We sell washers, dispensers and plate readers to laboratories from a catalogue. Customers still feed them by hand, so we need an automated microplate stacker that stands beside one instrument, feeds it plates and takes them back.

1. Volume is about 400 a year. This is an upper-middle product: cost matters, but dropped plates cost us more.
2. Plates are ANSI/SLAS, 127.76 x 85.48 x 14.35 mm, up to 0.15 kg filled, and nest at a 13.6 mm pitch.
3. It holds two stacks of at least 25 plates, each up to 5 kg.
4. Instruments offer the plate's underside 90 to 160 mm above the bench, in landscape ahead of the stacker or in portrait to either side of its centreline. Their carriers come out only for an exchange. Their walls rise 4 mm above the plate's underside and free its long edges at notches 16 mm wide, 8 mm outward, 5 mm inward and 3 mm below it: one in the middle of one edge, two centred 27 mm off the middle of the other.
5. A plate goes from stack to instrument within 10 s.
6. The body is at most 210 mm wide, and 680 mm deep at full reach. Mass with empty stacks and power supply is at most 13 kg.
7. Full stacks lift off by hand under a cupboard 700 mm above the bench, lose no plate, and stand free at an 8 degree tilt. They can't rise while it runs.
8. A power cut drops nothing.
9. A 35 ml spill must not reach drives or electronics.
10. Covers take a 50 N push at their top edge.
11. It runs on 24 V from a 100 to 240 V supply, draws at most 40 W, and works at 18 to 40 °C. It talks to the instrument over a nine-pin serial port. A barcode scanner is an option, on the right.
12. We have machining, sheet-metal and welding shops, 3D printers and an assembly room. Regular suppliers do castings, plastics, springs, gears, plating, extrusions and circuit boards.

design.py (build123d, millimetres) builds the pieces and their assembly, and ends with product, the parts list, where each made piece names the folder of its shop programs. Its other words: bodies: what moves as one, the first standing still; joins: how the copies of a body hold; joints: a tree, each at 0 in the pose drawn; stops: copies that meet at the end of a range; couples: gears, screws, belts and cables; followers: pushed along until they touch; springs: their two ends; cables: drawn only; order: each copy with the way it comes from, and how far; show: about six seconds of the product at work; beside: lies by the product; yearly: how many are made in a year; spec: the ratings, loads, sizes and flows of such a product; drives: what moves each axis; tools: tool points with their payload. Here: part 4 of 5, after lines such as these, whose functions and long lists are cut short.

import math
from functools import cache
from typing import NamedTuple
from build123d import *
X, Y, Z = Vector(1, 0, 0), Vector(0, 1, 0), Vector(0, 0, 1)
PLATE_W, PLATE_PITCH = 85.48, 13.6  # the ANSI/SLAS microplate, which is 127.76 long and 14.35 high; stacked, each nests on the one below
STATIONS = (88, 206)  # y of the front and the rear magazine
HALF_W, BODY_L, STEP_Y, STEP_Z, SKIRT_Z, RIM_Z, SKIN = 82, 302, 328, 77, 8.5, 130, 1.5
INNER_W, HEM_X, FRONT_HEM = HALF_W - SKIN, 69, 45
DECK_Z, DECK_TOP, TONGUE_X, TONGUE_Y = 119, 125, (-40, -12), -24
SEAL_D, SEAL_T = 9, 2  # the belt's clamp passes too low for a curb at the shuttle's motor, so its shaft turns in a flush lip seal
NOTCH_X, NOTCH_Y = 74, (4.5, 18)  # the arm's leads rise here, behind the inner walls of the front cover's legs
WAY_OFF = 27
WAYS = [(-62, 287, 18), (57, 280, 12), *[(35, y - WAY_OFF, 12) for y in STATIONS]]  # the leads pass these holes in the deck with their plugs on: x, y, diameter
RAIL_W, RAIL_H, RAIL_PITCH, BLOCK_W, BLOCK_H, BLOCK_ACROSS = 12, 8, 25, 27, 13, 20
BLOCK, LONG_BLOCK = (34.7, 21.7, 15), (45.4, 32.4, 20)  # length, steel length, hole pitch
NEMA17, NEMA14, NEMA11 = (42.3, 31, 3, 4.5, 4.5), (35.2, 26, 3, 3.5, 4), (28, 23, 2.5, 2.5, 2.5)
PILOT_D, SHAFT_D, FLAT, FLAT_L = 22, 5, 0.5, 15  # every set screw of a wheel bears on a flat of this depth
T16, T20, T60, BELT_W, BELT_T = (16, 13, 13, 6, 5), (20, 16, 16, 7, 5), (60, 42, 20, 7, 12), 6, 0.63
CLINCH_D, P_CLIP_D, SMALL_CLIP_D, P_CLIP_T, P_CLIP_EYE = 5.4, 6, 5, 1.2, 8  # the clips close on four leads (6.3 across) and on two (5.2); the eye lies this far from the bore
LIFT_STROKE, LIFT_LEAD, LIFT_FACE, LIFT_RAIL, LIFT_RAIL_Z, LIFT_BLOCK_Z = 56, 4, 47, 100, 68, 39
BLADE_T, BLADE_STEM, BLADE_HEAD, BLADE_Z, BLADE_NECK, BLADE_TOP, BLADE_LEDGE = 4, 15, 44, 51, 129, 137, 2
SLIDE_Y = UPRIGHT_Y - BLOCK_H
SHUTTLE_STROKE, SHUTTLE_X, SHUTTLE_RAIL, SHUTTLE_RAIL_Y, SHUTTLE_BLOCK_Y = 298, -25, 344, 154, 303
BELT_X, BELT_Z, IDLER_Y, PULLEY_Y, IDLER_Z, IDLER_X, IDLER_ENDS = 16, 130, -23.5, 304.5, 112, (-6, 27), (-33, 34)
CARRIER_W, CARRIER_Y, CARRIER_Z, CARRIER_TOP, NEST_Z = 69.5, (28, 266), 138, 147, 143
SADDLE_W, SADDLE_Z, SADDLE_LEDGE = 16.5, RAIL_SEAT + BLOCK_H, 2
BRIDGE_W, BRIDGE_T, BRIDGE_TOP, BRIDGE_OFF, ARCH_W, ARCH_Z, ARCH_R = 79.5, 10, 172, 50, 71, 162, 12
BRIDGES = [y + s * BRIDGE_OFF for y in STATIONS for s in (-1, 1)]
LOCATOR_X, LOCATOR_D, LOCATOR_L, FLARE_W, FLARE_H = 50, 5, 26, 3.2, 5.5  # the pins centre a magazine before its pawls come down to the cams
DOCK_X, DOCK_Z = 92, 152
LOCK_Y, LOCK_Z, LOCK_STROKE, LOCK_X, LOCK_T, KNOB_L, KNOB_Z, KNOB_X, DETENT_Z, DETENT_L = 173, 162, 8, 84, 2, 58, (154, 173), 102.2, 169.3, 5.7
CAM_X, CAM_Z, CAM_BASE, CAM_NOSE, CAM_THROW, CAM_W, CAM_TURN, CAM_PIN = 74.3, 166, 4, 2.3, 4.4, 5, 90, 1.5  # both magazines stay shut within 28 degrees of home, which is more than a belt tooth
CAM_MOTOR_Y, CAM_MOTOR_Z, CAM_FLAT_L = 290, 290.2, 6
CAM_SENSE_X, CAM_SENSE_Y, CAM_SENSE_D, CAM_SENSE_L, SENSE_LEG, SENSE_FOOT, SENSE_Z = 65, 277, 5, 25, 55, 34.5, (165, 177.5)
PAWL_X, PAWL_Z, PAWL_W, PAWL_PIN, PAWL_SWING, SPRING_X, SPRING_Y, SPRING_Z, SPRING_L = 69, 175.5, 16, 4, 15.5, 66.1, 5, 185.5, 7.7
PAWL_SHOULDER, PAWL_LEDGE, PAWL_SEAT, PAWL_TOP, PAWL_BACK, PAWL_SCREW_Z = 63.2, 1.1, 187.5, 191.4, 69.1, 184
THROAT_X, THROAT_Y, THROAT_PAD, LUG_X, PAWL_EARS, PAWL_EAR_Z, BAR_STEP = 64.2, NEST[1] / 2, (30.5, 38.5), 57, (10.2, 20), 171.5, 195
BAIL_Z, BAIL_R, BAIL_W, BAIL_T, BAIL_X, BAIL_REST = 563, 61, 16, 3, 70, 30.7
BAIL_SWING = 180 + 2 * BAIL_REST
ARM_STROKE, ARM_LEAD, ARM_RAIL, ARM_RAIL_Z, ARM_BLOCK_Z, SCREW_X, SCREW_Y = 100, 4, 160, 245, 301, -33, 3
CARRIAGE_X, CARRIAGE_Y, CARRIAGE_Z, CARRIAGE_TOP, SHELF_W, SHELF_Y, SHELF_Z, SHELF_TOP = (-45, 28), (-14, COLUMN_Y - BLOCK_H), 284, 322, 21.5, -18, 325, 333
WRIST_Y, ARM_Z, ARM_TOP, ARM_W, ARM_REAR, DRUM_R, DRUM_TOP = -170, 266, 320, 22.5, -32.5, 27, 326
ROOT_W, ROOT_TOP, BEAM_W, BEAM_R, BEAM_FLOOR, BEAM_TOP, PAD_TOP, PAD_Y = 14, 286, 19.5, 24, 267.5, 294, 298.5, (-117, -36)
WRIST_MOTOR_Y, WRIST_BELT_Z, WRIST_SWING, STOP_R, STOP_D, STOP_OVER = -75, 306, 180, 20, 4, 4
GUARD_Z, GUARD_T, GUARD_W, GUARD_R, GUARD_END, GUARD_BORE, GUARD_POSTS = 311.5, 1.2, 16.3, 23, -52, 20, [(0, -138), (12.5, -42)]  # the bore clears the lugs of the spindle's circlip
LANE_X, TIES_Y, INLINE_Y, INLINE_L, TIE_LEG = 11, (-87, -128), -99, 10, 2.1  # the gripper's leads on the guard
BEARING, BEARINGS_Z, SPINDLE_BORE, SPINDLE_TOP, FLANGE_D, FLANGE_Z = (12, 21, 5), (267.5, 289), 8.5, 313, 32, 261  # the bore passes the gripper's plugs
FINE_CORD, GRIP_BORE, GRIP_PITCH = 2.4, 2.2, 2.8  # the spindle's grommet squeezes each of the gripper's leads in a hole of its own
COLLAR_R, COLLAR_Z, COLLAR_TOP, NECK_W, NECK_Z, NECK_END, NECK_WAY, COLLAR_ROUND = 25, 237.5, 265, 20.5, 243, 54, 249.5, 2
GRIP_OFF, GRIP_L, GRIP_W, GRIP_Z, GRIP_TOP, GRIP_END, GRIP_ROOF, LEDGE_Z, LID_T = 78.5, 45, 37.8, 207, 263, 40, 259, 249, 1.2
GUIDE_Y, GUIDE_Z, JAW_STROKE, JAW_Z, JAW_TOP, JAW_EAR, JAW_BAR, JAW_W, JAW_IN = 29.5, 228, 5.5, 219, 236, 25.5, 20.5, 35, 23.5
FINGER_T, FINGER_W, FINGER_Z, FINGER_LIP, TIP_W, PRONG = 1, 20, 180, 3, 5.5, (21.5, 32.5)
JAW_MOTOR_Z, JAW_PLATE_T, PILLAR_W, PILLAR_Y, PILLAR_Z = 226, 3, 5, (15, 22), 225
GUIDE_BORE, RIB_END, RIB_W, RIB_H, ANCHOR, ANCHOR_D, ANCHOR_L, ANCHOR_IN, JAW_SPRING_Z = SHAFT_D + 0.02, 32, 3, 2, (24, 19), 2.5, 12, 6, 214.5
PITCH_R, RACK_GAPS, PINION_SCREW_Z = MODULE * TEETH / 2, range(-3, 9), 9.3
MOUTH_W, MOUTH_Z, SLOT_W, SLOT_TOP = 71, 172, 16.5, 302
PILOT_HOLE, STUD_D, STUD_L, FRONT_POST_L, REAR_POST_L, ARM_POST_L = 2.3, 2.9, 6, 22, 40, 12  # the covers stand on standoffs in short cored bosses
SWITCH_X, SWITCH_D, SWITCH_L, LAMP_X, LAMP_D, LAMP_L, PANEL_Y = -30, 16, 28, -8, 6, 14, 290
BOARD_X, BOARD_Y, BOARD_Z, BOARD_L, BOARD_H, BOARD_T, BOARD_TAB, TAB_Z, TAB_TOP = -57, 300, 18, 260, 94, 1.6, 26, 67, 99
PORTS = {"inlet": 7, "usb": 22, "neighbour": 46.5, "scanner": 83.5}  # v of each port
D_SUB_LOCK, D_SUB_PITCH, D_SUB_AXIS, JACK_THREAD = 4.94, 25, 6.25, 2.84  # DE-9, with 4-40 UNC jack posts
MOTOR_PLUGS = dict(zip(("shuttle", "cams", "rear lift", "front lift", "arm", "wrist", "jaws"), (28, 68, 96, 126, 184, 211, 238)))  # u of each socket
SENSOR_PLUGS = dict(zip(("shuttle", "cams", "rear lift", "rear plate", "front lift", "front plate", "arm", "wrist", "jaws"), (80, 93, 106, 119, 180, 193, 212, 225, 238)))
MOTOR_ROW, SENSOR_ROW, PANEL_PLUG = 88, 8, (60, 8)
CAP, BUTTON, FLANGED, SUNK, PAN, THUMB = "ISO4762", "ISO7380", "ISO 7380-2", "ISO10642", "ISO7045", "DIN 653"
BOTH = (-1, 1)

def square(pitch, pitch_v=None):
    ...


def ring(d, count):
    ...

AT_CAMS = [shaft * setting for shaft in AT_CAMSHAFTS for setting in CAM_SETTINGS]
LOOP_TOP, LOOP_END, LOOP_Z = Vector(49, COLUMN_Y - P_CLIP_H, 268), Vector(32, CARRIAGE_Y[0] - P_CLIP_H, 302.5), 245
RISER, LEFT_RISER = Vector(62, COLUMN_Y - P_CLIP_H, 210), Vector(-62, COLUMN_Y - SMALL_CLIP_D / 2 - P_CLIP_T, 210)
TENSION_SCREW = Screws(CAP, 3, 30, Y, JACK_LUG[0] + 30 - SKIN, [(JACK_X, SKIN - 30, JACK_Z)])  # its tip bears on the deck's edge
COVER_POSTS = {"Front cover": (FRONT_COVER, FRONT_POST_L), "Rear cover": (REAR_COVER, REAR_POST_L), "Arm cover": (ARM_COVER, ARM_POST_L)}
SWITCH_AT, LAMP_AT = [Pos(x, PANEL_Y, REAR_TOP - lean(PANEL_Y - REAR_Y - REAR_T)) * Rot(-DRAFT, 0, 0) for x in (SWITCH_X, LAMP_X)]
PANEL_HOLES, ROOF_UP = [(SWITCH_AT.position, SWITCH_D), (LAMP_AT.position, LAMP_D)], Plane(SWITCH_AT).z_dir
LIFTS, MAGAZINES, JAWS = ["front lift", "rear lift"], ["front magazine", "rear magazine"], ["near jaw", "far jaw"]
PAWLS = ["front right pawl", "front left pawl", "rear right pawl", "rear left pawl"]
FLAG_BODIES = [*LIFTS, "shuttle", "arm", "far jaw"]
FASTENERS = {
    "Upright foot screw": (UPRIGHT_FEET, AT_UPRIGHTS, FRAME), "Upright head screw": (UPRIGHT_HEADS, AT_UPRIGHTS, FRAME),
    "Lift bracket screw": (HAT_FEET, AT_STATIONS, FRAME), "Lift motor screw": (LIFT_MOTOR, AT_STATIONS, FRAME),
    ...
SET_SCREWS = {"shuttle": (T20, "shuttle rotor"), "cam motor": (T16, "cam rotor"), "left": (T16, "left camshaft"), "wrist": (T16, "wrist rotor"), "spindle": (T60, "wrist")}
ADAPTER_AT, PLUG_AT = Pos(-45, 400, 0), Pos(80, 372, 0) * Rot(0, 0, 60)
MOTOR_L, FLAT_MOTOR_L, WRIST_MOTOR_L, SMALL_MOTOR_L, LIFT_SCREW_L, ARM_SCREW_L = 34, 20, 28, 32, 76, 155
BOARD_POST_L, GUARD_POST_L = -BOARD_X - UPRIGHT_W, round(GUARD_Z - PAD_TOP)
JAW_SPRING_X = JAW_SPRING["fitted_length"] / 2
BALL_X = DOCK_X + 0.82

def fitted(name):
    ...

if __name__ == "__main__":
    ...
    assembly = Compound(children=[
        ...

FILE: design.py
        *fitted("Lift block screw"),  # Lift block screw
        *fitted("Yoke screw"),  # Yoke screw
        *fitted("Lift nut screw"),  # Lift nut screw
        *fitted("Blade screw"),  # Blade screw
        *fitted("Switch screw"),  # Switch screw
        *fitted("Flag screw"),  # Flag screw
        *fitted("Sensor screw"),  # Sensor screw
        *fitted("Shuttle rail screw"),  # Shuttle rail screw
        *fitted("Shuttle motor screw"),  # Shuttle motor screw
        *fitted("Carrier screw"),  # Carrier screw
        *fitted("Clamp screw"),  # Clamp screw
        *fitted("Belt screw"),  # Belt screw
        *fitted("Idler bracket screw"),  # Idler bracket screw
        *fitted("Idler bolt"),  # Idler bolt
        *fitted("Tension screw"),  # Tension screw
        *fitted("Leg screw"),  # Leg screw
        *fitted("Column screw"),  # Column screw
        *fitted("Rear plate screw"),  # Rear plate screw
        *fitted("Right gusset screw"),  # Right gusset screw
        *fitted("Left gusset screw"),  # Left gusset screw
        *fitted("Right cheek screw"),  # Right cheek screw
        *fitted("Left cheek screw"),  # Left cheek screw
        *fitted("Dock screw"),  # Dock screw
        *fitted("Rear dock screw"),  # Rear dock screw
        *fitted("Link screw"),  # Link screw
        *fitted("Sensor bracket screw"),  # Sensor bracket screw
        *fitted("Knob screw"),  # Knob screw
        *fitted("Mount screw"),  # Mount screw
        *fitted("Cam bracket screw"),  # Cam bracket screw
        *fitted("Cam motor screw"),  # Cam motor screw
        *fitted("Arm rail screw"),  # Arm rail screw
        *fitted("Arm block screw"),  # Arm block screw
        *fitted("Arm nut screw"),  # Arm nut screw
        *fitted("Shelf screw"),  # Shelf screw
        *fitted("Arm motor screw"),  # Arm motor screw
        *fitted("Beam screw"),  # Beam screw
        *fitted("Wrist motor screw"),  # Wrist motor screw
        *fitted("Wrist plate screw"),  # Wrist plate screw
        *fitted("Guard screw"),  # Guard screw
        *fitted("Spindle screw"),  # Spindle screw
        *fitted("Neck screw"),  # Neck screw
        *fitted("Guide screw"),  # Guide screw
        *fitted("Gripper cover screw"),  # Gripper cover screw
        *fitted("Finger screw"),  # Finger screw
        *fitted("Rack screw"),  # Rack screw
        *fitted("Gripper motor screw"),  # Gripper motor screw
        *fitted("Gripper plate screw"),  # Gripper plate screw
        *fitted("Wall screw"),  # Wall screw
        *fitted("End bar screw"),  # End bar screw
        *fitted("Tie screw"),  # Tie screw
        *fitted("Pivot screw"),  # Pivot screw
        *fitted("Pawl stop screw"),  # Pawl stop screw
        *fitted("Cable clip screw"),  # Cable clip screw
        *fitted("Bench bracket screw"),  # Bench bracket screw
        *fitted("Housing screw"),  # Housing screw
        *fitted("Front hem screw"),  # Front hem screw
        *fitted("Panel hem screw"),  # Panel hem screw
        *fitted("Side panel screw"),  # Side panel screw
        *fitted("Rear panel screw"),  # Rear panel screw
        *fitted("Board screw"),  # Board screw
        *fitted("Front cover screw"),  # Front cover screw
        *fitted("Rear cover screw"),  # Rear cover screw
        *fitted("Arm cover screw"),  # Arm cover screw
    ])


# What is made: material and finish
BLACK, BRIGHT, SILVER = "#26262a anodised aluminium", "aluminium", "#bfbfb8 paint"
MADE = {
    ("aluminium 6061-T6", BLACK): ["Deck", "Base plate", "Upright", "Lift slide", "Lift yoke", "Carrier", "Belt clamp", "Bridge", "Post", "Dock plate", "Scanner mount",
                                   "Foot block", "End bar", "Tie", "Column", "Motor shelf", "Arm carriage", "Arm beam", "Collar", "Gripper housing", "Gripper motor plate",
                                   "Magazine wall", "Bail pivot", "Idler bracket"],
    ("aluminium 6061-T6", BRIGHT): ["Jaw", "Bearing spacer"],
    ("aluminium 5052-H32", BLACK): ["Gusset", "Right cheek", "Left cheek", "Rear plate", "Bail", "Gripper cover"],
    ("aluminium 5052-H32", "#26262a paint"): ["Housing", "Side panel", "Rear panel"],
    ("aluminium 5052-H32", BRIGHT): ["Lift bracket", "Lift blade", "Cam bracket", "Wrist motor plate", "Sensor bracket", "Lock link", "Belt guard"],
    ("stainless steel 304", "stainless steel"): ["Flag", "Clamp plate", "Lock bar", "Far lock bar", "Narrow finger", "Wide finger", "Deck cap", "Bench bracket"],
    ("stainless steel 303", "stainless steel"): ["Camshaft", "Spindle", "Guide rod", "Pinion"],
    ("brass C360", "brass"): ["Rack"],
    ("brass C360", "nickel"): ["Pawl"],
    ("acetal (POM)", "#26262a plastic"): ["Cam", "Lock knob"],
    ("ABS", SILVER): ["Front cover", "Rear cover", "Arm cover"],
    ("FR4", "green"): ["Controller board"],
}
pieces = {name: {"folder": name.lower().replace(" ", "_"), "material": material, "finish": finish} for (material, finish), names in MADE.items() for name in names}
for name, folder in (("Pawl spring", "small_spring"), ("Detent spring", "detent_spring"), ("Closing spring", "jaw_spring")):
    pieces[name] = {"folder": folder, "material": "spring steel", "finish": "steel"}


def thread(d, start, way, length, male=False):
    return {"male": male, "d": d, "pitch": {2.5: 0.45, JACK_THREAD: 0.635, STUD_D: -1.1, 3: 0.5, 4: 0.7, CAM_SENSE_D: 0.5, LAMP_D: 0.5, SWITCH_D: 1}[d], "from": list(start), "to": list(Vector(start) + way * length)}


def buy(name, sold_as, material=None, finish=None, grams=None, threads=None, **more):
    facts = {"bought": sold_as, "material": material, "finish": finish, "grams": grams, "threads": threads, **more}
    pieces[name] = {key: value for key, value in facts.items() if value}


def buy_motor(name, rotor, sold_as, nema, grams, rotor_grams, rotor_threads=None):
    buy(name, sold_as, "laminated steel", "black paint", grams, [thread(nema[2], (u, v, 0), -Z, nema[3]) for u, v in square(nema[1])])
    buy(rotor, sold_as, "stainless steel 304", "stainless steel", rotor_grams, rotor_threads)


for unit, lead_mm, length in (("Lift", LIFT_LEAD, LIFT_SCREW_L), ("Arm", ARM_LEAD, ARM_SCREW_L)):
    sold_as = f"lead screw stepper motor NEMA 17 x 34, 0.26 N m, 1.3 A, Tr8 x {lead_mm}, {length} long"
    buy_motor(f"{unit} motor", f"{unit} lead screw", sold_as, NEMA17, 205, round(10 + 0.35 * length))
    buy(f"{unit} nut", sold_as, "brass", "brass", 14)
buy_motor("Shuttle motor", "Shuttle rotor", "NEMA stepper motor 17, 42 x 34, D shaft 5, 0.26 N m, 1.3 A", NEMA17, 212, 8)
buy_motor("Cam motor", "Cam rotor", "NEMA stepper motor 17, 42 x 20, D shaft 5, 0.14 N m, 1 A", NEMA17, 131, 6)
buy_motor("Wrist motor", "Wrist rotor", "NEMA stepper motor 14, 35 x 28, D shaft 5 x 17, 0.12 N m, 1 A", NEMA14, 133, 7)
buy_motor("Gripper motor", "Gripper rotor", "NEMA stepper motor 11, 28 x 32, D shaft 5 x 17, 0.06 N m, 0.67 A", NEMA11, 103, 7)
for unit, length, size in (("Lift", LIFT_RAIL, BLOCK), ("Shuttle", SHUTTLE_RAIL, LONG_BLOCK), ("Arm", ARM_RAIL, LONG_BLOCK)):
    sold_as = f"profile rail and carriage miniature 12, {'standard' if size == BLOCK else 'long'}, {length} long, {2.84 if size == BLOCK else 3.72} kN"
    buy(f"{unit} rail", sold_as, "bearing steel", "ground steel", round(0.65 * length))
    buy(f"{unit} rail block", sold_as, "bearing steel", "ground steel", round(size[0]), [thread(3, (u, v, BLOCK_H), -Z, 3.5) for u, v in square(size[2], BLOCK_ACROSS)])
for name, size, grams in (("Shuttle pulley", T20, 6), ("Small pulley", T16, 4), ("Wrist pulley", T60, 28)):
    buy(name, f"timing pulley GT2, {size[0]} teeth, 6 mm belt, bore {size[4]}", "aluminium", "aluminium", grams, [thread(3, (size[2] / 2, 0, size[3] / 2), -X, (size[2] - size[4]) / 2)])
for name, length in (("Shuttle belt", 696), ("Cam belt", 470), ("Wrist belt", 268)):
    buy(name, f"timing belt GT2, 2 mm pitch, 6 wide, {length} long", "rubber", "black rubber", round(length / 130), flexible=True)
for name in ("Idler race", "Idler pulley"):
    buy(name, "idler pulley GT2, 20 teeth, on ball bearings, bore 5", "aluminium", "aluminium", 3)
for name in ("Bearing outer ring", "Bearing inner ring"):
    buy(name, "BEARING 6801")
for name in ("Camshaft bush", "Slide bush"):
    buy(name, "polymer plain bush 5 x 7 x 10", "acetal (POM)", "ivory plastic", 0.3)
buy("Flanged bush", "flanged plain bush 5 x 7 x 5, flange 11, plastic", "filled pa6 with solid lubricant", "dark grey plastic", 0.22)
for name, d, length in (("Short stop pin", 4, 14), ("Stop pin", 4, 26), ("Locating pin", LOCATOR_D, LOCATOR_L), ("Pawl pin", PAWL_PIN, 2 * PAWL_EARS[1]), ("Wrist stop pin", STOP_D, 12)):
    buy(name, f"hardened dowel pin {d} m6 x {length}, steel, ISO 8734", "hardened steel, 60 HRC", "ground steel", round(0.00616 * d * d * length, 2))
buy("Cam pin", "slotted spring pin ISO 8752 1.5 x 8, heavy duty, 1.58 kN", "spring steel", "oiled spring steel", 0.066, flexible=True)
buy("Foot", "rubber foot with stud 15 x 10, M4 x 10, 9 kg", "rubber", "black rubber", 4, [thread(4, (0, 0, 0), Z, 10, True)])
buy("Bumper", "FOOT 10x3")
buy("Shaft seal", f"lip seal for a shaft of {SHAFT_D}, {SEAL_D} x {SEAL_T}, nitrile rubber", "rubber", "black rubber", 0.2, flexible=True)
buy("Set screw", "ISO4026 M3x4")
buy("Pinion screw", "ISO4026 M2.5x3")
buy("Target screw", "ISO7380 M3x5", finish="blackened steel")  # holds the right camshaft's pulley; its head is what the home switch sees
buy("Shoulder screw", "slotted shoulder screw DIN 923 M3, shoulder 4 x 2.5", "stainless steel 304", "stainless steel", 1, [thread(3, (0, 0, 0), -Z, 4.5, True)])
buy("Spring anchor", "grooved pin with a neck for a spring's hook, DIN 1469, 2.5 x 12", "steel", "zinc steel", 0.45)
buy("Jack post", "D-sub jack post 4-40 UNC, hexagon 4.8 high", "brass", "nickel", 0.8, [thread(JACK_THREAD, (0, 0, 0), -Z, 5, True)])
buy("Cable tie", "cable tie 2.5 x 100", "PA6", "black plastic", 0.1)
for name, ways in (("Motor plug", 4), ("Sensor plug", 3)):
    buy(name, f"keyed wire-to-wire plug and socket, {ways} ways at 1.25 mm, 1 A, on an adhesive pad", "PA6", "ivory plastic", 0.3)
buy("Spindle grommet", f"slit rubber multi-cable grommet for a hole of {SPINDLE_BORE}, two bores of {GRIP_BORE}", "rubber", "black rubber", 0.3)
buy("Proximity switch screw", "set screw with a nylon tip M3 x 6", "stainless steel 304", "stainless steel", 0.2, [thread(3, (0, 0, 0), -Z, 6, True)])
buy("Proximity switch nut", "ISO4035 M5x0.5")
buy("Clinch nut", "CLINCH M4")
for name, d, grams in (("Cable clip", P_CLIP_D, 0.65), ("Small cable clip", SMALL_CLIP_D, 0.6)):
    buy(name, f"nylon P-clip {d} mm, 10 wide, M4, black", "pa6", "black plastic", grams, flexible=True)
buy("Camshaft clip", "DIN6799 4")
buy("Detent ball", "BALL 3")
buy("Circlip", "external circlip DIN 471, 12 x 1", "spring steel", "blackened steel", 0.5, flexible=True)
buy("Wave washer", "wave washer 12.2 x 15, 30 N at 0.5 as fitted", "spring steel", "steel", 0.2)
for name, length in (("Board standoff", BOARD_POST_L), ("Guard standoff", GUARD_POST_L)):
    buy(name, f"hexagon standoff M3 x {length}, male and female", "brass", "nickel", 3, [thread(3, (0, 0, 0), -Z, STUD_L, True), thread(3, (0, 0, length), -Z, 7)])
for name, (_, length) in COVER_POSTS.items():
    buy(f"{name} standoff", f"hexagon standoff M3 x {length}, female, with a self-tapping stud {STUD_D} x {STUD_L} for plastics", "steel", "zinc steel", round(0.2 * length, 1),
        [thread(STUD_D, (0, 0, 0), -Z, STUD_L, True), thread(3, (0, 0, length), -Z, 7)])
buy("Home switch", "slotted optical home switch 5 V, NPN, 4 mm slot, sealed to IP67, on a lead", "PC", "black plastic", 2)
buy("Wrist proximity switch", "inductive home switch 5 to 30 V, NPN, shielded, 1.5 mm range, barrel 4 x 22, on a lead", "stainless steel 304", "stainless steel", 2)
buy("Cam proximity switch", "inductive home switch 5 to 30 V, NPN, 1.5 mm range, M5 x 25, on a lead", "stainless steel 304", "stainless steel", 3, [thread(CAM_SENSE_D, (0, 0, 0), Z, 20, True)])
buy("Plate sensor", "reflective optical sensor 5 V, NPN, sealed to IP67, on a lead", "PC", "black plastic", 2)
for name, kind in (("Neighbour port", "male"), ("Scanner port", "female")):
    buy(name, f"nine-pin D-sub connector, {kind}, right angle, for the board, 4-40 inserts", "PBT-GF30", "zinc steel", 5,
        [thread(JACK_THREAD, (0, s * D_SUB_PITCH / 2, D_SUB_AXIS), X, 4.5) for s in BOTH])
buy("Power switch", "latching stop button, red head 25 mm, turned to release, threaded neck 16 mm, 30 V 3 A", "PA6", "red plastic", 15, [thread(SWITCH_D, (0, 0, 0), -Z, 12, True)])
buy("Status lamp", "signal lamp 6 mm, threaded neck, green LED 2 V 10 mA", "PC", "green plastic", 1, [thread(LAMP_D, (0, 0, 0), -Z, 9, True)])
buy("Switch nut", "ISO4035 M16x1")
buy("Lamp nut", "ISO4035 M6x0.5")
for name, (_, _, d), grams in (("Large grommet", WAYS[0], 0.7), ("Grommet", WAYS[1], 0.3)):
    buy(name, f"rubber sleeve grommet for a hole of {d} in a plate of 6", "rubber", "black rubber", grams)
buy("Power adapter", "desktop power adapter 100 to 240 V, 24 V 2.5 A 60 W, double insulated", "PC", "black plastic", 240)
buy("Mains plug", "mains plug NEMA 1-15, moulded on its cord", "PVC", "black plastic", 20)
DARK_SCREWS = ("Right gusset screw", "Left gusset screw", "Tie screw", "Pivot screw", "Gripper cover screw", "Rear cover screw", "Neck screw")
for name, (screws, _, _) in FASTENERS.items():
    size, look = f"{screws.d}x{screws.length}", "blackened steel" if name in DARK_SCREWS else "stainless steel"
    if screws.head in (FLANGED, THUMB):
        kind, head = {FLANGED: ("flanged button head", 0.3), THUMB: ("flat knurled thumb", 2.2)}[screws.head]
        buy(name, f"{kind} screw M{size}, {screws.head}", "stainless steel 304", look, round(head + 0.045 * screws.length, 2), [thread(screws.d, (0, 0, 0), -Z, screws.length, True)])
    else:
        buy(name, f"{screws.head} M{size}", finish=look)
buy("Tension screw", f"socket cap screw M3x{TENSION_SCREW.length}, threaded to the head", "stainless steel 304", "stainless steel", 1.8, [thread(3, (0, 0, 0), -Z, TENSION_SCREW.length, True)])


def copies(name, *numbers):
    return [f"{name}-{n}" for n in numbers or [1]]


def first(*names):
    return [f"{name}-1" for name in names]


def screws_of(name, mount):
    count = len(FASTENERS[name][0].points)
    return copies(name, *range(mount * count + 1, (mount + 1) * count + 1))


bodies = {
    "frame": [],
    "shuttle": first("Carrier", "Belt clamp", "Clamp plate", "Shuttle rail block"),
    "shuttle rotor": first("Shuttle rotor", "Shuttle pulley"), "idler": first("Idler pulley"), "cam rotor": first("Cam rotor", "Small pulley"),
    "lock": first("Lock knob", "Lock bar", "Far lock bar", "Lock link", "Detent spring"), "detent": first("Detent ball"),
    "arm": [*first("Arm rail block", "Arm nut", "Arm carriage", "Arm beam", "Wrist motor plate", "Wrist motor", "Wrist belt", "Bearing spacer", "Arm cover"),
            *copies("Bearing outer ring", 1, 2), *first("Wrist proximity switch", "Proximity switch screw"), "Cable clip-2",
            *first("Belt guard", "Motor plug", "Sensor plug"), *copies("Guard standoff", 1, 2), *copies("Arm cover standoff", 1, 2), *copies("Cable tie", 1, 2, 3, 4)],
    "arm screw": first("Arm lead screw"), "wrist rotor": ["Wrist rotor-1", "Small pulley-4"],
    "wrist": [*first("Wrist pulley", "Wave washer", "Circlip", "Spindle", "Collar", "Wrist stop pin", "Gripper housing", "Gripper cover", "Gripper motor plate", "Gripper motor"),
              *copies("Bearing inner ring", 1, 2), *copies("Guide rod", 1, 2), "Spindle grommet-1", "Home switch-5"],
    "pinion": first("Gripper rotor", "Pinion", "Pinion screw"),
}
CAMSHAFTS, BAILS = ["right camshaft", "left camshaft"], ["front bail", "rear bail"]
for k, n in enumerate((1, 2)):
    pair = (2 * n - 1, 2 * n)
    bodies[LIFTS[k]] = [f"{name}-{n}" for name in ("Lift nut", "Lift rail block", "Lift slide", "Lift yoke")] + copies("Lift blade", *pair)
    bodies[f"{LIFTS[k]} screw"] = copies("Lift lead screw", n)
    bodies[CAMSHAFTS[k]] = [f"Camshaft-{n}", f"Small pulley-{n + 1}", *[c for name in ("Cam", "Cam pin", "Camshaft clip") for c in copies(name, *pair)]]
    bodies[MAGAZINES[k]] = [f"Tie-{n}", *[c for name in ("Magazine wall", "Foot block", "End bar", "Pawl pin", "Pawl spring", "Bail pivot") for c in copies(name, *pair)]]
    bodies[BAILS[k]] = copies("Bail", n)
    bodies[JAWS[k]] = [f"Jaw-{n}", f"Rack-{n}", ("Narrow finger-1", "Wide finger-1")[k], *[c for name in ("Slide bush", "Flanged bush", "Spring anchor") for c in copies(name, *pair)]]
bodies["right camshaft"].append("Target screw-1")
bodies["near jaw"] += copies("Closing spring", 1, 2)
bodies.update({pawl: [f"Pawl-{n}"] for n, pawl in enumerate(PAWLS, 1)})
for n, body in enumerate(FLAG_BODIES, 1):
    bodies[body].append(f"Flag-{n}")
for n, (_, body) in enumerate(SET_SCREWS.values(), 1):
    bodies[body].append(f"Set screw-{n}")
for name, (_, mounts, owners) in FASTENERS.items():
    for k in range(len(mounts)):
        bodies[owners[k % len(owners)]] += screws_of(name, k)

GROMMETS = ["Large grommet-1", *copies("Grommet", 1, 2, 3)]
joins = [
    ["Bumper-1", "Lift bracket-1", "glue"], ["Bumper-2", "Lift bracket-2", "glue"], ["Bumper-3", "Deck-1", "glue"], ["Bumper-4", "Deck-1", "glue"], ["Bumper-5", "Motor shelf-1", "glue"],
    ["Shaft seal-1", "Deck-1", "press"], ["Short stop pin-1", "Deck-1", "press"], ["Stop pin-1", "Deck-1", "press"], ["Stop pin-2", "Column-1", "press"], ["Wrist stop pin-1", "Collar-1", "press"],
    *[[f"Clinch nut-{n}", "Right cheek-1", "press"] for n in (1, 2)],
    *[[grommet, "Deck-1", "snap"] for grommet in GROMMETS], *[[cap, "Deck-1", "glue"] for cap in copies("Deck cap", 1, 2)],
    *[[f"Locating pin-{n}", f"Bridge-{n}", "press"] for n in range(1, 5)],
    *[[f"Camshaft bush-{n}", f"Bridge-{1 if n < 3 else 4}", "press"] for n in range(1, 5)],
    *[[f"Cam pin-{n}", f"Camshaft-{(n + 1) // 2}", "press"] for n in range(1, 5)],
    *[[f"Camshaft clip-{n}", f"Camshaft-{(n + 1) // 2}", "snap"] for n in range(1, 5)],
    *[[f"Pawl pin-{n}", f"Foot block-{n}", "press"] for n in range(1, 5)],
    *[[f"{name}-{n}", f"Jaw-{(n + 1) // 2}", "press"] for name in ("Slide bush", "Flanged bush", "Spring anchor") for n in range(1, 5)],
    *[[f"Bearing outer ring-{n}", "Arm beam-1", "glue"] for n in (1, 2)], ["Bearing inner ring-1", "Spindle-1", "press"], ["Spindle grommet-1", "Spindle-1", "press"],
    *[[f"Cable tie-{n}", "Belt guard-1", "tie"] for n in range(1, 5)], *[[plug, "Belt guard-1", "glue"] for plug in first("Motor plug", "Sensor plug")],
    ["Circlip-1", "Spindle-1", "snap"], ["Neighbour port-1", "Controller board-1", "solder"], ["Scanner port-1", "Controller board-1", "solder"],
]


def joint(name, kind, on, at, axis, span=None, **more):
    return {"name": name, "type": kind, "on": on, "moves": name, "at": list(at), "axis": list(axis), **({"range": list(span)} if span else {}), **more}


GRIP_X, UNLOCKED = -GRIP_OFF, (LOCK_STROKE, -LOCK_STROKE)
joints = [
    joint("shuttle", "slide", "frame", (SHUTTLE_X, SHUTTLE_BLOCK_Y, SADDLE_Z), -Y, (0, SHUTTLE_STROKE)),
    joint("shuttle rotor", "hinge", "frame", (BELT_X, PULLEY_Y, BELT_Z), Z),
    joint("idler", "hinge", "frame", (BELT_X, IDLER_Y, BELT_Z), Z),
    joint("right camshaft", "hinge", "frame", (CAM_X, BRIDGES[3], CAM_Z), Y, (-CAM_TURN, CAM_TURN)),
    joint("left camshaft", "hinge", "frame", (-CAM_X, BRIDGES[3], CAM_Z), Y),
    joint("cam rotor", "hinge", "frame", (0, CAM_MOTOR_Y, CAM_MOTOR_Z), Y),
    joint("lock", "slide", "frame", (DOCK_X, LOCK_Y, LOCK_Z), Y, (-LOCK_STROKE, LOCK_STROKE), holds_by=["Detent ball-1", "Dock plate-1"]),
    joint("detent", "slide", "lock", (BALL_X, LOCK_Y, DETENT_Z), X, (0, 1)),
    joint("arm", "slide", "frame", (0, CARRIAGE_Y[1], ARM_BLOCK_Z), Z, (-ARM_STROKE, 0)),
    joint("arm screw", "hinge", "frame", (SCREW_X, SCREW_Y, SHELF_TOP), Z),
    joint("wrist", "hinge", "arm", (0, WRIST_Y, ARM_Z + 14), Z, (-WRIST_SWING, 0)),
    joint("wrist rotor", "hinge", "arm", (0, WRIST_MOTOR_Y, PAD_TOP), Z),
    joint("near jaw", "slide", "wrist", (GRIP_X + JAW_BAR, WRIST_Y, GUIDE_Z), -X, (0, JAW_STROKE)),
    joint("far jaw", "slide", "wrist", (GRIP_X - JAW_BAR, WRIST_Y, GUIDE_Z), X, (0, JAW_STROKE)),
    joint("pinion", "hinge", "wrist", (GRIP_X, WRIST_Y, JAW_MOTOR_Z), Z),
]
stops = [
    {"joint": "shuttle", "at": 0, "between": ["Carrier-1", "Stop pin-1"]}, {"joint": "shuttle", "at": SHUTTLE_STROKE, "between": ["Shuttle rail block-1", "Short stop pin-1"]},
    {"joint": "arm", "at": 0, "between": ["Arm carriage-1", "Bumper-5"]}, {"joint": "arm", "at": -ARM_STROKE, "between": ["Arm carriage-1", "Stop pin-2"]},
    {"joint": "near jaw", "at": 0, "between": ["Jaw-1", "Gripper housing-1"]}, {"joint": "near jaw", "at": JAW_STROKE, "between": ["Jaw-1", "Jaw-2"]},
    *[{"joint": "lock", "at": s * LOCK_STROKE, "between": ["Lock knob-1", "Dock plate-1"]} for s in BOTH],
]
couples = [
    {"follows": "shuttle rotor", "drive": "shuttle", "ratio": 360 / (2 * T20[0]), "between": ["Shuttle pulley-1", "Belt clamp-1"], "belt": "Shuttle belt-1"},
    {"follows": "idler", "drive": "shuttle rotor", "between": ["Idler pulley-1", "Shuttle pulley-1"], "belt": "Shuttle belt-1"},
    {"follows": "cam rotor", "drive": "right camshaft", "between": ["Small pulley-1", "Small pulley-2"], "belt": "Cam belt-1"},
    {"follows": "left camshaft", "drive": "right camshaft", "between": ["Small pulley-3", "Small pulley-2"], "belt": "Cam belt-1"},
    {"follows": "arm screw", "drive": "arm", "ratio": -360 / ARM_LEAD, "between": ["Arm lead screw-1", "Arm nut-1"], "unit": True},
    {"follows": "wrist rotor", "drive": "wrist", "between": ["Small pulley-4", "Wrist pulley-1"], "belt": "Wrist belt-1"},
    {"follows": "pinion", "drive": "near jaw", "ratio": math.degrees(1 / PITCH_R), "between": ["Pinion-1", "Rack-1"]},
    {"follows": "far jaw", "drive": "pinion", "ratio": math.radians(PITCH_R), "between": ["Rack-2", "Pinion-1"]},
]
drives = [
    {"joint": "shuttle", "by": first("Shuttle motor", "Shuttle rotor"), "rated": 15, "peak": 35, "speed": 250},
    {"joint": "right camshaft", "by": first("Cam motor", "Cam rotor"), "rated": 0.1, "peak": 0.13, "speed": 300},
    {"joint": "arm", "by": first("Arm motor", "Arm lead screw"), "rated": 40, "peak": 90, "speed": 100},
    {"joint": "wrist", "by": first("Wrist motor", "Wrist rotor"), "rated": 0.34, "peak": 0.42, "speed": 120},
    {"joint": "near jaw", "by": first("Gripper motor", "Gripper rotor"), "rated": 9, "peak": 11, "speed": 20},
]
followers = [{"joint": "detent", "between": ["Detent ball-1", "Dock plate-1"], "toward": -1}]
springs = [{"copy": "Detent spring-1", "from": ["detent", [BALL_X + 1.5, LOCK_Y, DETENT_Z]], "to": ["lock", [BALL_X + 1.5 + DETENT_L, LOCK_Y, DETENT_Z]]}]
for k, y in enumerate(STATIONS):
    n, lift, magazine = k + 1, LIFTS[k], MAGAZINES[k]
    joints += [
        joint(lift, "slide", "frame", (0, y + SLIDE_Y, LIFT_BLOCK_Z), Z, (0, LIFT_STROKE)),
        joint(f"{lift} screw", "hinge", "frame", (0, y, LIFT_FACE), Z),
        joint(magazine, "slide", "frame", (LOCATOR_X, y, BRIDGE_TOP), Z, (0, 40), comes_out=True, after={"lock": UNLOCKED[k]}, holds_by="hand"),
        joint(BAILS[k], "hinge", magazine, (0, y, BAIL_Z), X, (0, BAIL_SWING), holds_by="hand"),
    ]
    stops += [{"joint": lift, "at": 0, "between": [f"Lift yoke-{n}", f"Bumper-{n}"]}, {"joint": lift, "at": LIFT_STROKE, "between": [f"Lift yoke-{n}", f"Bumper-{n + 2}"]},
              {"joint": magazine, "at": 0, "between": [f"End bar-{2 * n - 1}", f"Bridge-{2 * n}"]}, {"joint": BAILS[k], "at": 0, "between": [f"Bail-{n}", f"Magazine wall-{2 * n}"]}]
    couples.append({"follows": f"{lift} screw", "drive": lift, "ratio": -360 / LIFT_LEAD, "between": [f"Lift lead screw-{n}", f"Lift nut-{n}"], "unit": True})
    drives.append({"joint": lift, "by": [f"Lift motor-{n}", f"Lift lead screw-{n}"], "rated": 100, "peak": 140, "speed": 50})
    for j, s in enumerate((1, -1)):
        m, pawl = 2 * k + j + 1, PAWLS[2 * k + j]
        joints.append(joint(pawl, "hinge", magazine, (s * PAWL_X, y, PAWL_Z), Y * s, (0, PAWL_SWING)))
        stops.append({"joint": pawl, "at": 0, "between": [f"Pawl stop screw-{m}", f"Foot block-{m}"]})
        followers.append({"joint": pawl, "between": [f"Pawl-{m}", f"Cam-{2 * j + n}"], "toward": -1})
        springs.append({"copy": f"Pawl spring-{m}", "from": [pawl, [s * SPRING_X, y + s * SPRING_Y, SPRING_Z]], "to": [magazine, [s * (SPRING_X + SPRING_L), y + s * SPRING_Y, SPRING_Z]]})
for n, s in enumerate(BOTH, 1):
    near, far = ([GRIP_X + x, WRIST_Y + s * ANCHOR[1], JAW_SPRING_Z] for x in (JAW_SPRING_X, -JAW_SPRING_X))
    springs.append({"copy": f"Closing spring-{n}", "from": [JAWS[0], near], "to": [JAWS[1], far]})

def lead(d, *runs, finish="black rubber"):
    """A cable through the corners of its runs, each (body, corner, ...). Where there is room a corner is rounded to its own radius, or else to 3.4 diameters."""
    on, at, radii = zip(*[(body, Vector(p[:3]), (*p, 3.4 * d)[3]) for body, *points in runs for p in map(tuple, points)])
    legs = [b - a for a, b in zip(at, at[1:])]
    ways = [leg.normalized() for leg in legs]
    reach = [0, *[r * math.tan(math.radians(u.get_angle(v)) / 2) for r, u, v in zip(radii[1:], ways, ways[1:])], 0]
    room = [min(1, 0.98 * leg.length / (a + b)) for leg, a, b in zip(legs, reach, reach[1:])]
    through = [[on[0], list(at[0]), list(ways[0])]]
    for k in range(1, len(legs)):
        through += [[on[k], list(at[k] + way * s * reach[k] * min(room[k - 1:k + 1])), list(way)] for way, s in zip(ways[k - 1:], BOTH)]
    return {"d": d, "finish": finish, "through": [*through, [on[-1], list(at[-1]), list(ways[-1])]]}


def strand(path, off):
    """The corners of one lead of a bundle. The bundle's middle runs through the corners (x, y, z, radius) of path, and the lead starts off it by that much."""
    at = [Vector(p[:3]) for p in path]
    ways = [(b - a).normalized() for a, b in zip(at, at[1:])]
    corners = [at[0] + off]
    for p, (*_, radius), u, v in zip(at[1:], path[1:], ways, ways[1:]):
        mitre = off - u * off.dot(v) / (1 + u.dot(v))
        corners.append((*(p + mitre), radius - off.dot((v - u * u.dot(v)).normalized())))
        off = mitre - v * mitre.dot(v)
    return [*corners, at[-1] + off]


def socket(u, v, out):
    """From a socket on the board straight out into the room behind the side panel."""
    y, z = BOARD_Y - u, BOARD_Z + v
    return (BOARD_X - BOARD_T - 6, y, z), (out, y, z)


CORD, INNER, OUTER = 2.6, -76, -78.8  # the leads' diameter, and their two lanes behind the side panel
COIL_R, COIL_TOP, COIL_END, COIL_BEND = 22, 320.5, (16.4, 15.2), 8.7  # the coil of the gripper's highly flexible leads
ON_GUARD, UNDER_MOTOR = GUARD_Z + GUARD_T + CORD / 2, BEAM_FLOOR + 1.5
LEG_WAY, BUNDLE_BEND, CROSS_Z, ARM_WAY = ((NOTCH_X + INNER_W) / 2, sum(NOTCH_Y) / 2), 11, 97, (3, 291)
OVER, HIGH = DECK_Z - 4.2, DECK_Z - 1.5  # they cross the board's top edge at these heights


def motor_lead(name, *runs):
    return lead(CORD, ("frame", *socket(MOTOR_PLUGS[name], MOTOR_ROW, INNER)), *runs)


def sensor_lead(name, *runs, lane=OUTER):
    return lead(CORD, ("frame", *socket(SENSOR_PLUGS[name], SENSOR_ROW, lane)), *runs, finish="grey plastic")


def panel_lead(du, y, *points):
    return lead(CORD, ("frame", *socket(PANEL_PLUG[0] + du, PANEL_PLUG[1], INNER), (INNER, y, 60 - du), (INNER, y, OVER), (-60, y, OVER), (-60, y, 140), (-52, y + 16, 165), (-45, y + 16, 210), *points))


def riser(clip):
    """From a clip flat along the column, and down behind the inner wall of the front cover's leg."""
    x = math.copysign(LEG_WAY[0], clip.X)
    return [(clip.X, clip.Y, clip.Z - 11, BUNDLE_BEND), (x, clip.Y, MOUTH_Z + 14, BUNDLE_BEND), (x, LEG_WAY[1], MOUTH_Z - 2, BUNDLE_BEND)]


def arm_loop(k):
    """Across under the deck, up the right leg of the front cover, and in a bundle of four down a loop that follows the carriage into the arm."""
    (x, z), (a, b) = ARM_WAY, [(-1, -1), (-1, 1), (1, 1), (1, -1)][k]
    over, roll = (LOOP_END.X - x) / 2, math.hypot(LOOP_TOP.X - LOOP_END.X, LOOP_TOP.Y - LOOP_END.Y) / 2
    crest, turn = LOOP_END.Z + 5 + over, LOOP_TOP.X + 2 * BUNDLE_BEND
    on_arm = [(x, ARM_REAR, z), (x, LOOP_END.Y, z, BUNDLE_BEND), (x, LOOP_END.Y, crest, over), (LOOP_END.X, LOOP_END.Y, crest, over)]
    on_frame = [*[(clip.X, clip.Y, LOOP_Z - roll, roll) for clip in (LOOP_END, LOOP_TOP)], *[(side, LOOP_TOP.Y, LOOP_TOP.Z + 26, BUNDLE_BEND) for side in (LOOP_TOP.X, turn)],
                (turn, RISER.Y, LOOP_TOP.Z + 6, BUNDLE_BEND), (RISER.X, RISER.Y, LOOP_TOP.Z - 12, BUNDLE_BEND), *riser(RISER),
                (*LEG_WAY, CROSS_Z, BUNDLE_BEND), (INNER, 22, CROSS_Z, BUNDLE_BEND), (INNER, 42, CROSS_Z)]
    corners = strand(on_arm + on_frame, Vector(a, 0, b) * CORD / 2)[:0:-1]
    return ("frame", *corners[:len(on_frame)]), ("arm", *corners[len(on_frame):])


def left_leg(s):
    """The arm's own two leads rise side by side in the left leg."""
    return strand([(LEFT_RISER.X, LEFT_RISER.Y, LEFT_RISER.Z + 20), *riser(LEFT_RISER), (-LEG_WAY[0], LEG_WAY[1], DECK_Z)], Y * s * CORD / 2)[-2::-1]


def gripper_lead(s, *points, **look):
    """From its plug on the belt guard, beside the other, in a loose coil round the wrist's axis, which the wrist's swing winds up by half a turn.
    The grommet grips it, so that it doesn't twist or rub in the spindle."""
    coil = [(u, WRIST_Y - v, ON_GUARD + (COIL_TOP - ON_GUARD) * (k + 1) / 8, COIL_R - 2) for k, (u, v) in enumerate(ring(2 * COIL_R, 8)[:-1])]
    way_out = [(COIL_END[0], WRIST_Y + y, COIL_TOP, COIL_BEND) for y in (COIL_END[1], 0)]
    path = [(0, WRIST_Y, NECK_WAY), (0, WRIST_Y, COIL_TOP, 3 * FINE_CORD), *way_out[::-1], *coil[::-1], (LANE_X - 1.2, WRIST_Y + 21, ON_GUARD + 0.4)]
    *on_arm, neck = strand(path, -Y * s * GRIP_PITCH / 2)[::-1]
    across = [(-LANE_X, WRIST_Y + 20, ON_GUARD)] if s < 0 else []
    return lead(FINE_CORD, ("arm", (s * LANE_X, INLINE_Y - INLINE_L / 2, ON_GUARD), *across, *on_arm), ("wrist", neck, *points), **look)


# Supply: the adapter gives 24 V, 2.5 A to the inlet J1; fuse and power switch (J5) lie in its plus line, so the switch cuts every drive.
# 24 V: seven TMC2226 choppers, whose sense resistors set 1.3 A (shuttle), 1 A (cams, wrist), 0.88 A (lifts), 0.67 A (jaws) and 0.56 A (arm); each motor has a four-core lead from its socket.
# These currents give the lifts and the arm no more than their peak thrust. The controller lowers them over the drivers' serial line when idle and on the way down,
# and halts every drive when one of these three drivers reports a stall.
# 5 V, 0.5 A from the board's converter: status lamp (J5), scanner port, and the nine sensors, each on a three-core lead to an input of its own.
# 3.3 V from the 5 V rail: controller, memory, serial ports and the drivers' logic.
# The steppers run open loop, without brakes or encoders: without power, screw friction and detent hold the lifts and the arm, and the wrist swings freely.
# The gripper's two leads part at keyed plugs on the belt guard, so it comes off without the arm's loop.
cables = [
    motor_lead("front lift", ("frame", (INNER, 156, 110), (-62, 143, OVER), (-62, 60, OVER), (-20, 60, OVER), (0, 57, 90), (0, 57, 18), (0, 70, 18))),
    motor_lead("rear lift", ("frame", (INNER, 186, OVER), (-62, 172, OVER), (-20, 172, OVER), (0, 170, 90), (0, 170, 19), (0, 188, 18))),
    motor_lead("shuttle", ("frame", (INNER, 255, 113), (-46, 261, OVER + 1), (-30, 304.5, 90), (-2, 304.5, 90))),
    motor_lead("cams", ("frame", (INNER, 252, 111), (-66, 287, 114), (-65, 289, 138), (-58, 307, 165), (-45, 307, 205), (0, 305, 235), (0, 305, 272))),
    motor_lead("arm", ("frame", (INNER, 96, 110), (-LEG_WAY[0], LEG_WAY[1] + CORD / 2, 108), *left_leg(1), (-66, 20, 245), (-66, 8, 377), (6, 3, 377), (6, 3, 359), (-15, 3, 362))),
    sensor_lead("wrist", ("frame", (INNER, 66, 80)), *arm_loop(0),
                ("arm", (1.6, -34, 289.6), (4.5, -46, UNDER_MOTOR), (8.8, -90, UNDER_MOTOR), (8.8, -135, UNDER_MOTOR), (8.8, -135, 299.7), (0, -150, 299.7), (0, -150, 290))),
    motor_lead("wrist", ("frame", (OUTER, 62, 97)), *arm_loop(1), ("arm", (1.6, -37, 292.4), (1, -49, 275.3), (1, -60, 275.3))),
    motor_lead("jaws", *arm_loop(2), ("arm", (4.4, -39, 292.4), (4.4, -39, ON_GUARD), (LANE_X, -64, ON_GUARD), (LANE_X, INLINE_Y + INLINE_L / 2, ON_GUARD))),
    sensor_lead("jaws", ("frame", (INNER, 56, 75)), *arm_loop(3), ("arm", (4.4, -42, 289.6), (4.4, -42, ON_GUARD), (-LANE_X, -64, ON_GUARD), (-LANE_X, INLINE_Y + INLINE_L / 2, ON_GUARD))),
    gripper_lead(1, (-56, WRIST_Y - GRIP_PITCH / 2, 250.9), (-67, WRIST_Y, 253)),
    gripper_lead(-1, (-60, WRIST_Y + GRIP_PITCH / 2, 248.1), (-60, -145.5, 245), (-97, -145.5, 245), (-98, WRIST_Y, 247.3), (-108.3, WRIST_Y, 247.3), finish="grey plastic"),
    sensor_lead("arm", ("frame", (INNER, 60, 40), (-LEG_WAY[0], LEG_WAY[1] - CORD / 2, 60), *left_leg(-1), (-61, 22, 377), (27, 23, 377), (27, 23, 315.2)), lane=INNER),
    *[sensor_lead(lift, ("frame", (OUTER, y + 59, 50), (OUTER, y + 59, HIGH), (-30, y + 59, HIGH), (24, y + 60, 100), (24, y + 60, 62), (26, y + 41, 60), (27, y + 41, 39.2))) for lift, y in zip(LIFTS, STATIONS)],
    *[sensor_lead(name, ("frame", (OUTER, y - 16, 60), (OUTER, y - 16, HIGH), (-50, y - 24, HIGH), (15, y - WAY_OFF, 108), (35, y - WAY_OFF, 108), (35, y - WAY_OFF, 131), (35, y - 7, 129)))
      for name, y in zip(("front plate", "rear plate"), STATIONS)],
    sensor_lead("shuttle", ("frame", (OUTER, 274, 70), (OUTER, 274, HIGH), (-30, 274, HIGH), (38, 276, 108), (57, 280, 108), (57, 280, 134), (57, 261.2, 127.5))),
    sensor_lead("cams", ("frame", (OUTER, 250, 70), (OUTER, 283, 90), (OUTER, 283, OVER), (-60, 283, OVER), (-60, 283, 150), (-45, CAM_SENSE_Y, CAM_Z), (CAM_SENSE_X - CAM_SENSE_L, CAM_SENSE_Y, CAM_Z))),
    panel_lead(0, 288, (SWITCH_X - 3, 296, 285), *[(SWITCH_AT * Pos(0, 0, -SWITCH_L - z)).position for z in (14, 0)]),
    panel_lead(4, 291, (SWITCH_X - 3, 304, 285), (SWITCH_X, 304, 316), *[(LAMP_AT * Pos(0, 0, -LAMP_L - z)).position for z in (16, 0)]),
    lead(3.5, ("frame", (BOARD_X - BOARD_T - 6.5, BODY_L - 4, BOARD_Z + PORTS["inlet"]), (-65, 335, 28), (-90, 350, 3), (-125, 365, 3), (-125, 400, 15), (-100, 400, 15))),
    lead(4.5, ("frame", (10, 400, 15), (36, 400, 15), (52, 384, 24), (70, 385, 28), (90, 392, 14), (84, 410, 3), (50, 420, 3), (36, 392, 8), (56, 378, 22), (74, 396, 20), (66, 426, 8), (22, 426, 8), (22, 405, 8),
               tuple((PLUG_AT * Pos(0, 36, 8)).position))),
]


def put(names, way=Z, travel=40, **more):
    return {"put": [names] if isinstance(names, str) else names, "from": list(way), "travel": travel, **more}


def drive_in(name, *mounts):
    """A step for each place of a screw pattern: its screws go in along their own axis."""
    screws, places, _ = FASTENERS[name]
    return [put(screws_of(name, k), -screws.moved(places[k]).way, screws.length + screws.sink + 2) for k in mounts or range(len(places))]


def group(name, way, travel, *steps):
    """What is built aside, and then put in as one."""
    return [{"group": name, "steps": list(steps)}, put(f"@{name}", way, travel)]


def wound(name):  # an endless belt is laid over its pulleys
    return {"put": [name], "in_place": "wound"}


def lift_steps(k):
    n = k + 1
    head = group(f"lift head {n}", -Y, 30, put(f"Lift slide-{n}"), put(f"Lift yoke-{n}", -Y), *drive_in("Yoke screw", k), put(f"Flag-{n}", Y, 15), *drive_in("Flag screw", k))
    return group(f"lift {n}", -Z, 110, put(f"Upright-{n + 1}"), put([f"Lift rail-{n}"], -Y), *drive_in("Lift rail screw", k), put(f"Lift rail block-{n}", Z, 100),
                 put(f"Home switch-{n}", -Y), *drive_in("Switch screw", k), *head, *drive_in("Lift block screw", k))


def lift_motor_steps(k):
    n = k + 1
    return group(f"lift motor {n}", Z, 40, put([f"Lift motor-{n}", f"Lift lead screw-{n}"]), put(f"Lift bracket-{n}", Z, 115), *drive_in("Lift motor screw", k), put(f"Bumper-{n}", Z, 10))


def cam_steps(k, way):
    """The two cams of one magazine go on their shafts and are pinned."""
    numbers = (k + 1, k + 3)
    return [put(copies("Cam", *numbers), way, 90), *[put(f"Cam pin-{n}", (Location((0, 0, 0), AT_CAMS[n - 1].orientation) * Pos(Z)).position * (1 if n < 3 else -1), 12) for n in numbers]]


def end_bridge(n, bushes, way):
    return group(f"end bridge {n}", way, 40, put(f"Bridge-{n}"), put(copies("Camshaft bush", *bushes), -Y, 12))


def foot_steps(n, inward):
    return group(f"foot {n}", Y, 20, put(f"Foot block-{n}"), put(f"Pawl spring-{n}", inward, 12), put(f"Pawl-{n}", inward, 20), put(f"Pawl pin-{n}", Y, 2 * PAWL_EARS[1] + 2),
                 *drive_in("Pawl stop screw", n - 1))


def magazine_steps(k):
    """The walls are set round a plate gauge before their screws are tightened, and the pawls' stop screws are set to the same gauge."""
    a, b = 2 * k + 1, 2 * k + 2
    return group(MAGAZINES[k], Z, 60, put(f"End bar-{b}"), *foot_steps(a, -X), *foot_steps(b, X), *drive_in("End bar screw", b - 1),
                 put(f"End bar-{a}", Y, 10), *drive_in("End bar screw", a - 1), put(copies("Magazine wall", a, b), Z, 20), *drive_in("Wall screw", a - 1, b - 1),
                 put(f"Tie-{k + 1}", -Y, 20), *drive_in("Tie screw", k), put(f"Bail-{k + 1}", Y, 70), put(f"Bail pivot-{a}", X, 12), put(f"Bail pivot-{b}", -X, 12), *drive_in("Pivot screw", a - 1, b - 1))


def jaw_steps(k):
    n, way = k + 1, (X, -X)[k]
    pair, flag = (2 * n - 1, 2 * n), [put("Flag-5", Z, 10), *drive_in("Flag screw", 4)] * k
    return group(JAWS[k], -Z, 40, put(f"Jaw-{n}"), put(copies("Slide bush", *pair), -way, 12), put(copies("Flanged bush", *pair), way, 25), put(copies("Spring anchor", *pair), -Z, 8), *flag)


# The rods are pushed in through the walls and the jaws. The racks go in after them, with both jaws open, and the springs are hooked on last.
gripper_steps = group(
    "gripper", -X, 25, put("Gripper housing-1"), put("Home switch-5", -Z, 45), *drive_in("Switch screw", 4),
    *group("gripper drive", -Z, 55, put(first("Gripper motor", "Gripper rotor")), put("Gripper motor plate-1", -Z, 20), *drive_in("Gripper motor screw"), put("Pinion-1", -Z, 16),
           put("Pinion screw-1", X, 15)), *drive_in("Gripper plate screw"),
    *jaw_steps(0), *jaw_steps(1), put(copies("Guide rod", 1, 2), -X, 2 * GRIP_L + 2), *drive_in("Guide screw"),
    put(copies("Rack", 1, 2), -Z, 15), *drive_in("Rack screw"), put(copies("Closing spring", 1, 2), -Z, 12),
    put("Gripper cover-1", -Z, 60), *drive_in("Gripper cover screw"), put("Narrow finger-1", X, 10), put("Wide finger-1", -X, 10), *drive_in("Finger screw"))
# The spindle is pressed into the lower bearing while the bore above is still open, and a tube backs the inner ring. Spacer and upper bearing follow.
arm_steps = group(
    "arm", -Z, 40, put("Arm beam-1"), put(first("Bearing outer ring", "Bearing inner ring"), Z, 30),
    *group("collar", -Z, 50, put("Collar-1"), put("Wrist stop pin-1", Z, 10), put("Spindle-1", Z, 10), *drive_in("Spindle screw")),
    put("Bearing spacer-1", Z, 45), put(["Bearing outer ring-2", "Bearing inner ring-2"], Z, 28), put("Wrist proximity switch-1", Z, 30), put("Proximity switch screw-1", X, 20),
    put("Wave washer-1", Z, 22), put("Wrist pulley-1", Z, 22), put("Circlip-1", Z, 5), put("Set screw-5", X, 8),
    *group("wrist drive", Z, 40, put(first("Wrist motor", "Wrist rotor")), put("Wrist motor plate-1", Z, 20), *drive_in("Wrist motor screw"), put("Small pulley-4", Z, 20), put("Set screw-4", X, 8)),
    wound("Wrist belt-1"), *drive_in("Wrist plate screw"), put(copies("Guard standoff", 1, 2), Z, 15), put("Belt guard-1", Z, 10), *drive_in("Guard screw"),
    *gripper_steps, *drive_in("Neck screw"), put("Spindle grommet-1", Z, 8), put(first("Motor plug", "Sensor plug"), Z, 8), {"put": copies("Cable tie", 1, 2, 3, 4), "in_place": "tied"})
order = [
    put("Deck-1"), put("Shaft seal-1", Z, 10), put(GROMMETS, Z, 10), put(copies("Bumper", 3, 4), -Z, 10), put(["Short stop pin-1", "Stop pin-1"], Z, 10),
    put("Upright-1", -Z), *lift_steps(0), *lift_steps(1), *drive_in("Upright head screw"),
    put("Shuttle rail-1"), *drive_in("Shuttle rail screw"), put("Shuttle rail block-1", Y, 50),
    put(first("Shuttle motor", "Shuttle rotor"), -Z), *drive_in("Shuttle motor screw"), put("Shuttle pulley-1", Z, 20), put("Set screw-1", X, 8),
    put("Idler bracket-1", -Z, 20), *drive_in("Idler bracket screw"), put(first("Idler race", "Idler pulley"), Z, 15), *drive_in("Idler bolt"), wound("Shuttle belt-1"), *drive_in("Tension screw"),
    put(copies("Plate sensor", 1, 2), Z, 10), *drive_in("Sensor screw"), put("Home switch-3", Z, 15), *drive_in("Switch screw", 2),
    *group("carrier", Z, 25, put("Carrier-1"), put("Flag-3", -Z, 10), *drive_in("Flag screw", 2), put("Belt clamp-1", -Z, 10), *drive_in("Clamp screw")), *drive_in("Carrier screw"),
    put("Clamp plate-1", Z, 20), *drive_in("Belt screw"),
    *group("dock", Z, 60, put(copies("Camshaft", 1, 2)), put(copies("Bridge", 2), -Y, 115), put(copies("Bridge", 3), Y, 135), *cam_steps(0, -Y), *cam_steps(1, Y),
           put(copies("Camshaft clip", 1, 2, 3, 4), Z, 10), *end_bridge(1, (1, 2), -Y), *end_bridge(4, (3, 4), Y), put(copies("Locating pin", 1, 2, 3, 4), Z, 20)),
    *drive_in("Leg screw", 0, 1, 2, 3), put("Post-1", -X, 15), put("Post-2", X, 15), *drive_in("Leg screw", 4),
    *group("column", Z, 50, put("Column-1"), put("Stop pin-2", -Y, 10), put("Arm rail-1", -Y), *drive_in("Arm rail screw"), put("Arm rail block-1", Z, 50),
           put("Home switch-4", -Y, 15), *drive_in("Switch screw", 3),
           *group("carriage", -Y, 30, put("Arm carriage-1"), put("Flag-4", Y, 10), *drive_in("Flag screw", 3)), *drive_in("Arm block screw"),
           *group("arm drive", Z, 160, put(first("Arm motor", "Arm lead screw")), put("Motor shelf-1", -Z, 160), *drive_in("Arm motor screw"), put("Bumper-5", -Z, 10)),
           *drive_in("Shelf screw"), put("Arm nut-1", -Z, 125), *drive_in("Arm nut screw")),
    *drive_in("Leg screw", 5), *drive_in("Column screw"),
    *group("base", -Z, 120, put("Base plate-1"), put(copies("Foot", 1, 2, 3, 4), -Z, 12), *lift_motor_steps(0), *lift_motor_steps(1), *drive_in("Lift bracket screw")),
    *drive_in("Upright foot screw"), put(copies("Lift nut", 1, 2), Z, 125), *drive_in("Lift nut screw"), put(copies("Deck cap", 1, 2), Z, 5),
    put(copies("Lift blade", 1, 2, 3, 4), Z, 130), *drive_in("Blade screw"),
    put("Rear plate-1", Y, 25), *drive_in("Rear plate screw"), put(copies("Small pulley", 2, 3), Y, 20), put("Target screw-1", -X, 8), put("Set screw-3", X, 8),
    *group("cam drive", Y, 30, put(first("Cam motor", "Cam rotor")), put("Cam bracket-1", -Y, 30), *drive_in("Cam motor screw"), put("Small pulley-1", -Y, 20), put("Set screw-2", X, 8)),
    wound("Cam belt-1"), *drive_in("Cam bracket screw"),
    *group("cam sensor", Y, 20, put("Sensor bracket-1"), put("Cam proximity switch-1", -X, 15), put("Proximity switch nut-1", -X, 18), put("Proximity switch nut-2", X, 12)), *drive_in("Sensor bracket screw"),
    put("Gusset-1", X, 15), put("Gusset-2", -X, 15), *drive_in("Right gusset screw"), *drive_in("Left gusset screw"), put("Left cheek-1", -X, 15), *drive_in("Left cheek screw"),
    *group("cheek", X, 20, put("Right cheek-1"), put(copies("Clinch nut", 1, 2), -X, 5), put("Scanner mount-1", X, 15), *drive_in("Mount screw")), *drive_in("Right cheek screw"),
    *arm_steps, *drive_in("Beam screw"), put([*copies("Cable clip", 1, 2, 3), "Small cable clip-1"], -Y, 12), *drive_in("Cable clip screw"),
    put(copies("Board standoff", *range(1, 7)), -X, 10), *group("board", -X, 30, put("Controller board-1"), put(first("Neighbour port", "Scanner port"), -X, 5)), *drive_in("Board screw"),
    put("Housing-1", -Z, 135), *drive_in("Housing screw"), *drive_in("Front hem screw"), put("Rear panel-1", Y, 40), *drive_in("Rear panel screw"), put(copies("Jack post", 1, 2, 3, 4), Y, 8),
    put("Side panel-1", -X, 20), *drive_in("Panel hem screw"), *drive_in("Side panel screw"),
    put(copies("Bench bracket", 1, 2), -Z, 20), *drive_in("Bench bracket screw"),
    # The front cover comes down ahead of its place, where its legs' walls pass the leads, and is then pushed back
    {"group": "front cover", "steps": [put("Front cover-1"), put(copies("Front cover standoff", 1, 2, 3, 4), Y, 10)]}, {"put": ["@front cover"], "path": [[0, -4, 0], [0, 0, 260]]},
    *drive_in("Front cover screw"), *group("arm cover", Z, 65, put("Arm cover-1"), put(copies("Arm cover standoff", 1, 2), -Z, 10)), *drive_in("Arm cover screw"),
    *magazine_steps(1), *magazine_steps(0),
    *group("lock", X, 25, put("Dock plate-1"), *group("knob", X, 15, put("Lock knob-1"), put("Detent spring-1", -X, 12), put("Detent ball-1", -X, 8)), put("Lock bar-1", -X, 15), *drive_in("Knob screw")),
    *drive_in("Dock screw"), *drive_in("Rear dock screw"), put("Far lock bar-1", -X, 25), put(copies("Shoulder screw", 1, 2), -X, 10), put("Lock link-1", Z, 10), *drive_in("Link screw"),
    *group("rear cover", Y, 80, put("Rear cover-1"), put(copies("Rear cover standoff", 1, 2, 3, 4), -Y, 10),
           put(first("Power switch", "Status lamp"), ROOF_UP, 35), put(first("Switch nut", "Lamp nut"), -ROOF_UP, 30)), *drive_in("Rear cover screw"),
    put(first("Power adapter", "Mains plug")),
]

PICK = NEST_Z - FINGER_Z - FINGER_T - 1  # arm height at which the fingers' lips pass under a plate in its nest
PART = PAWL_SEAT + 1.7 - PLATE_PITCH - BLADE_TOP  # lift height at which the pawls shut on the second plate's flange; the DIP switches give the plates' height, 10.16 to 14.6
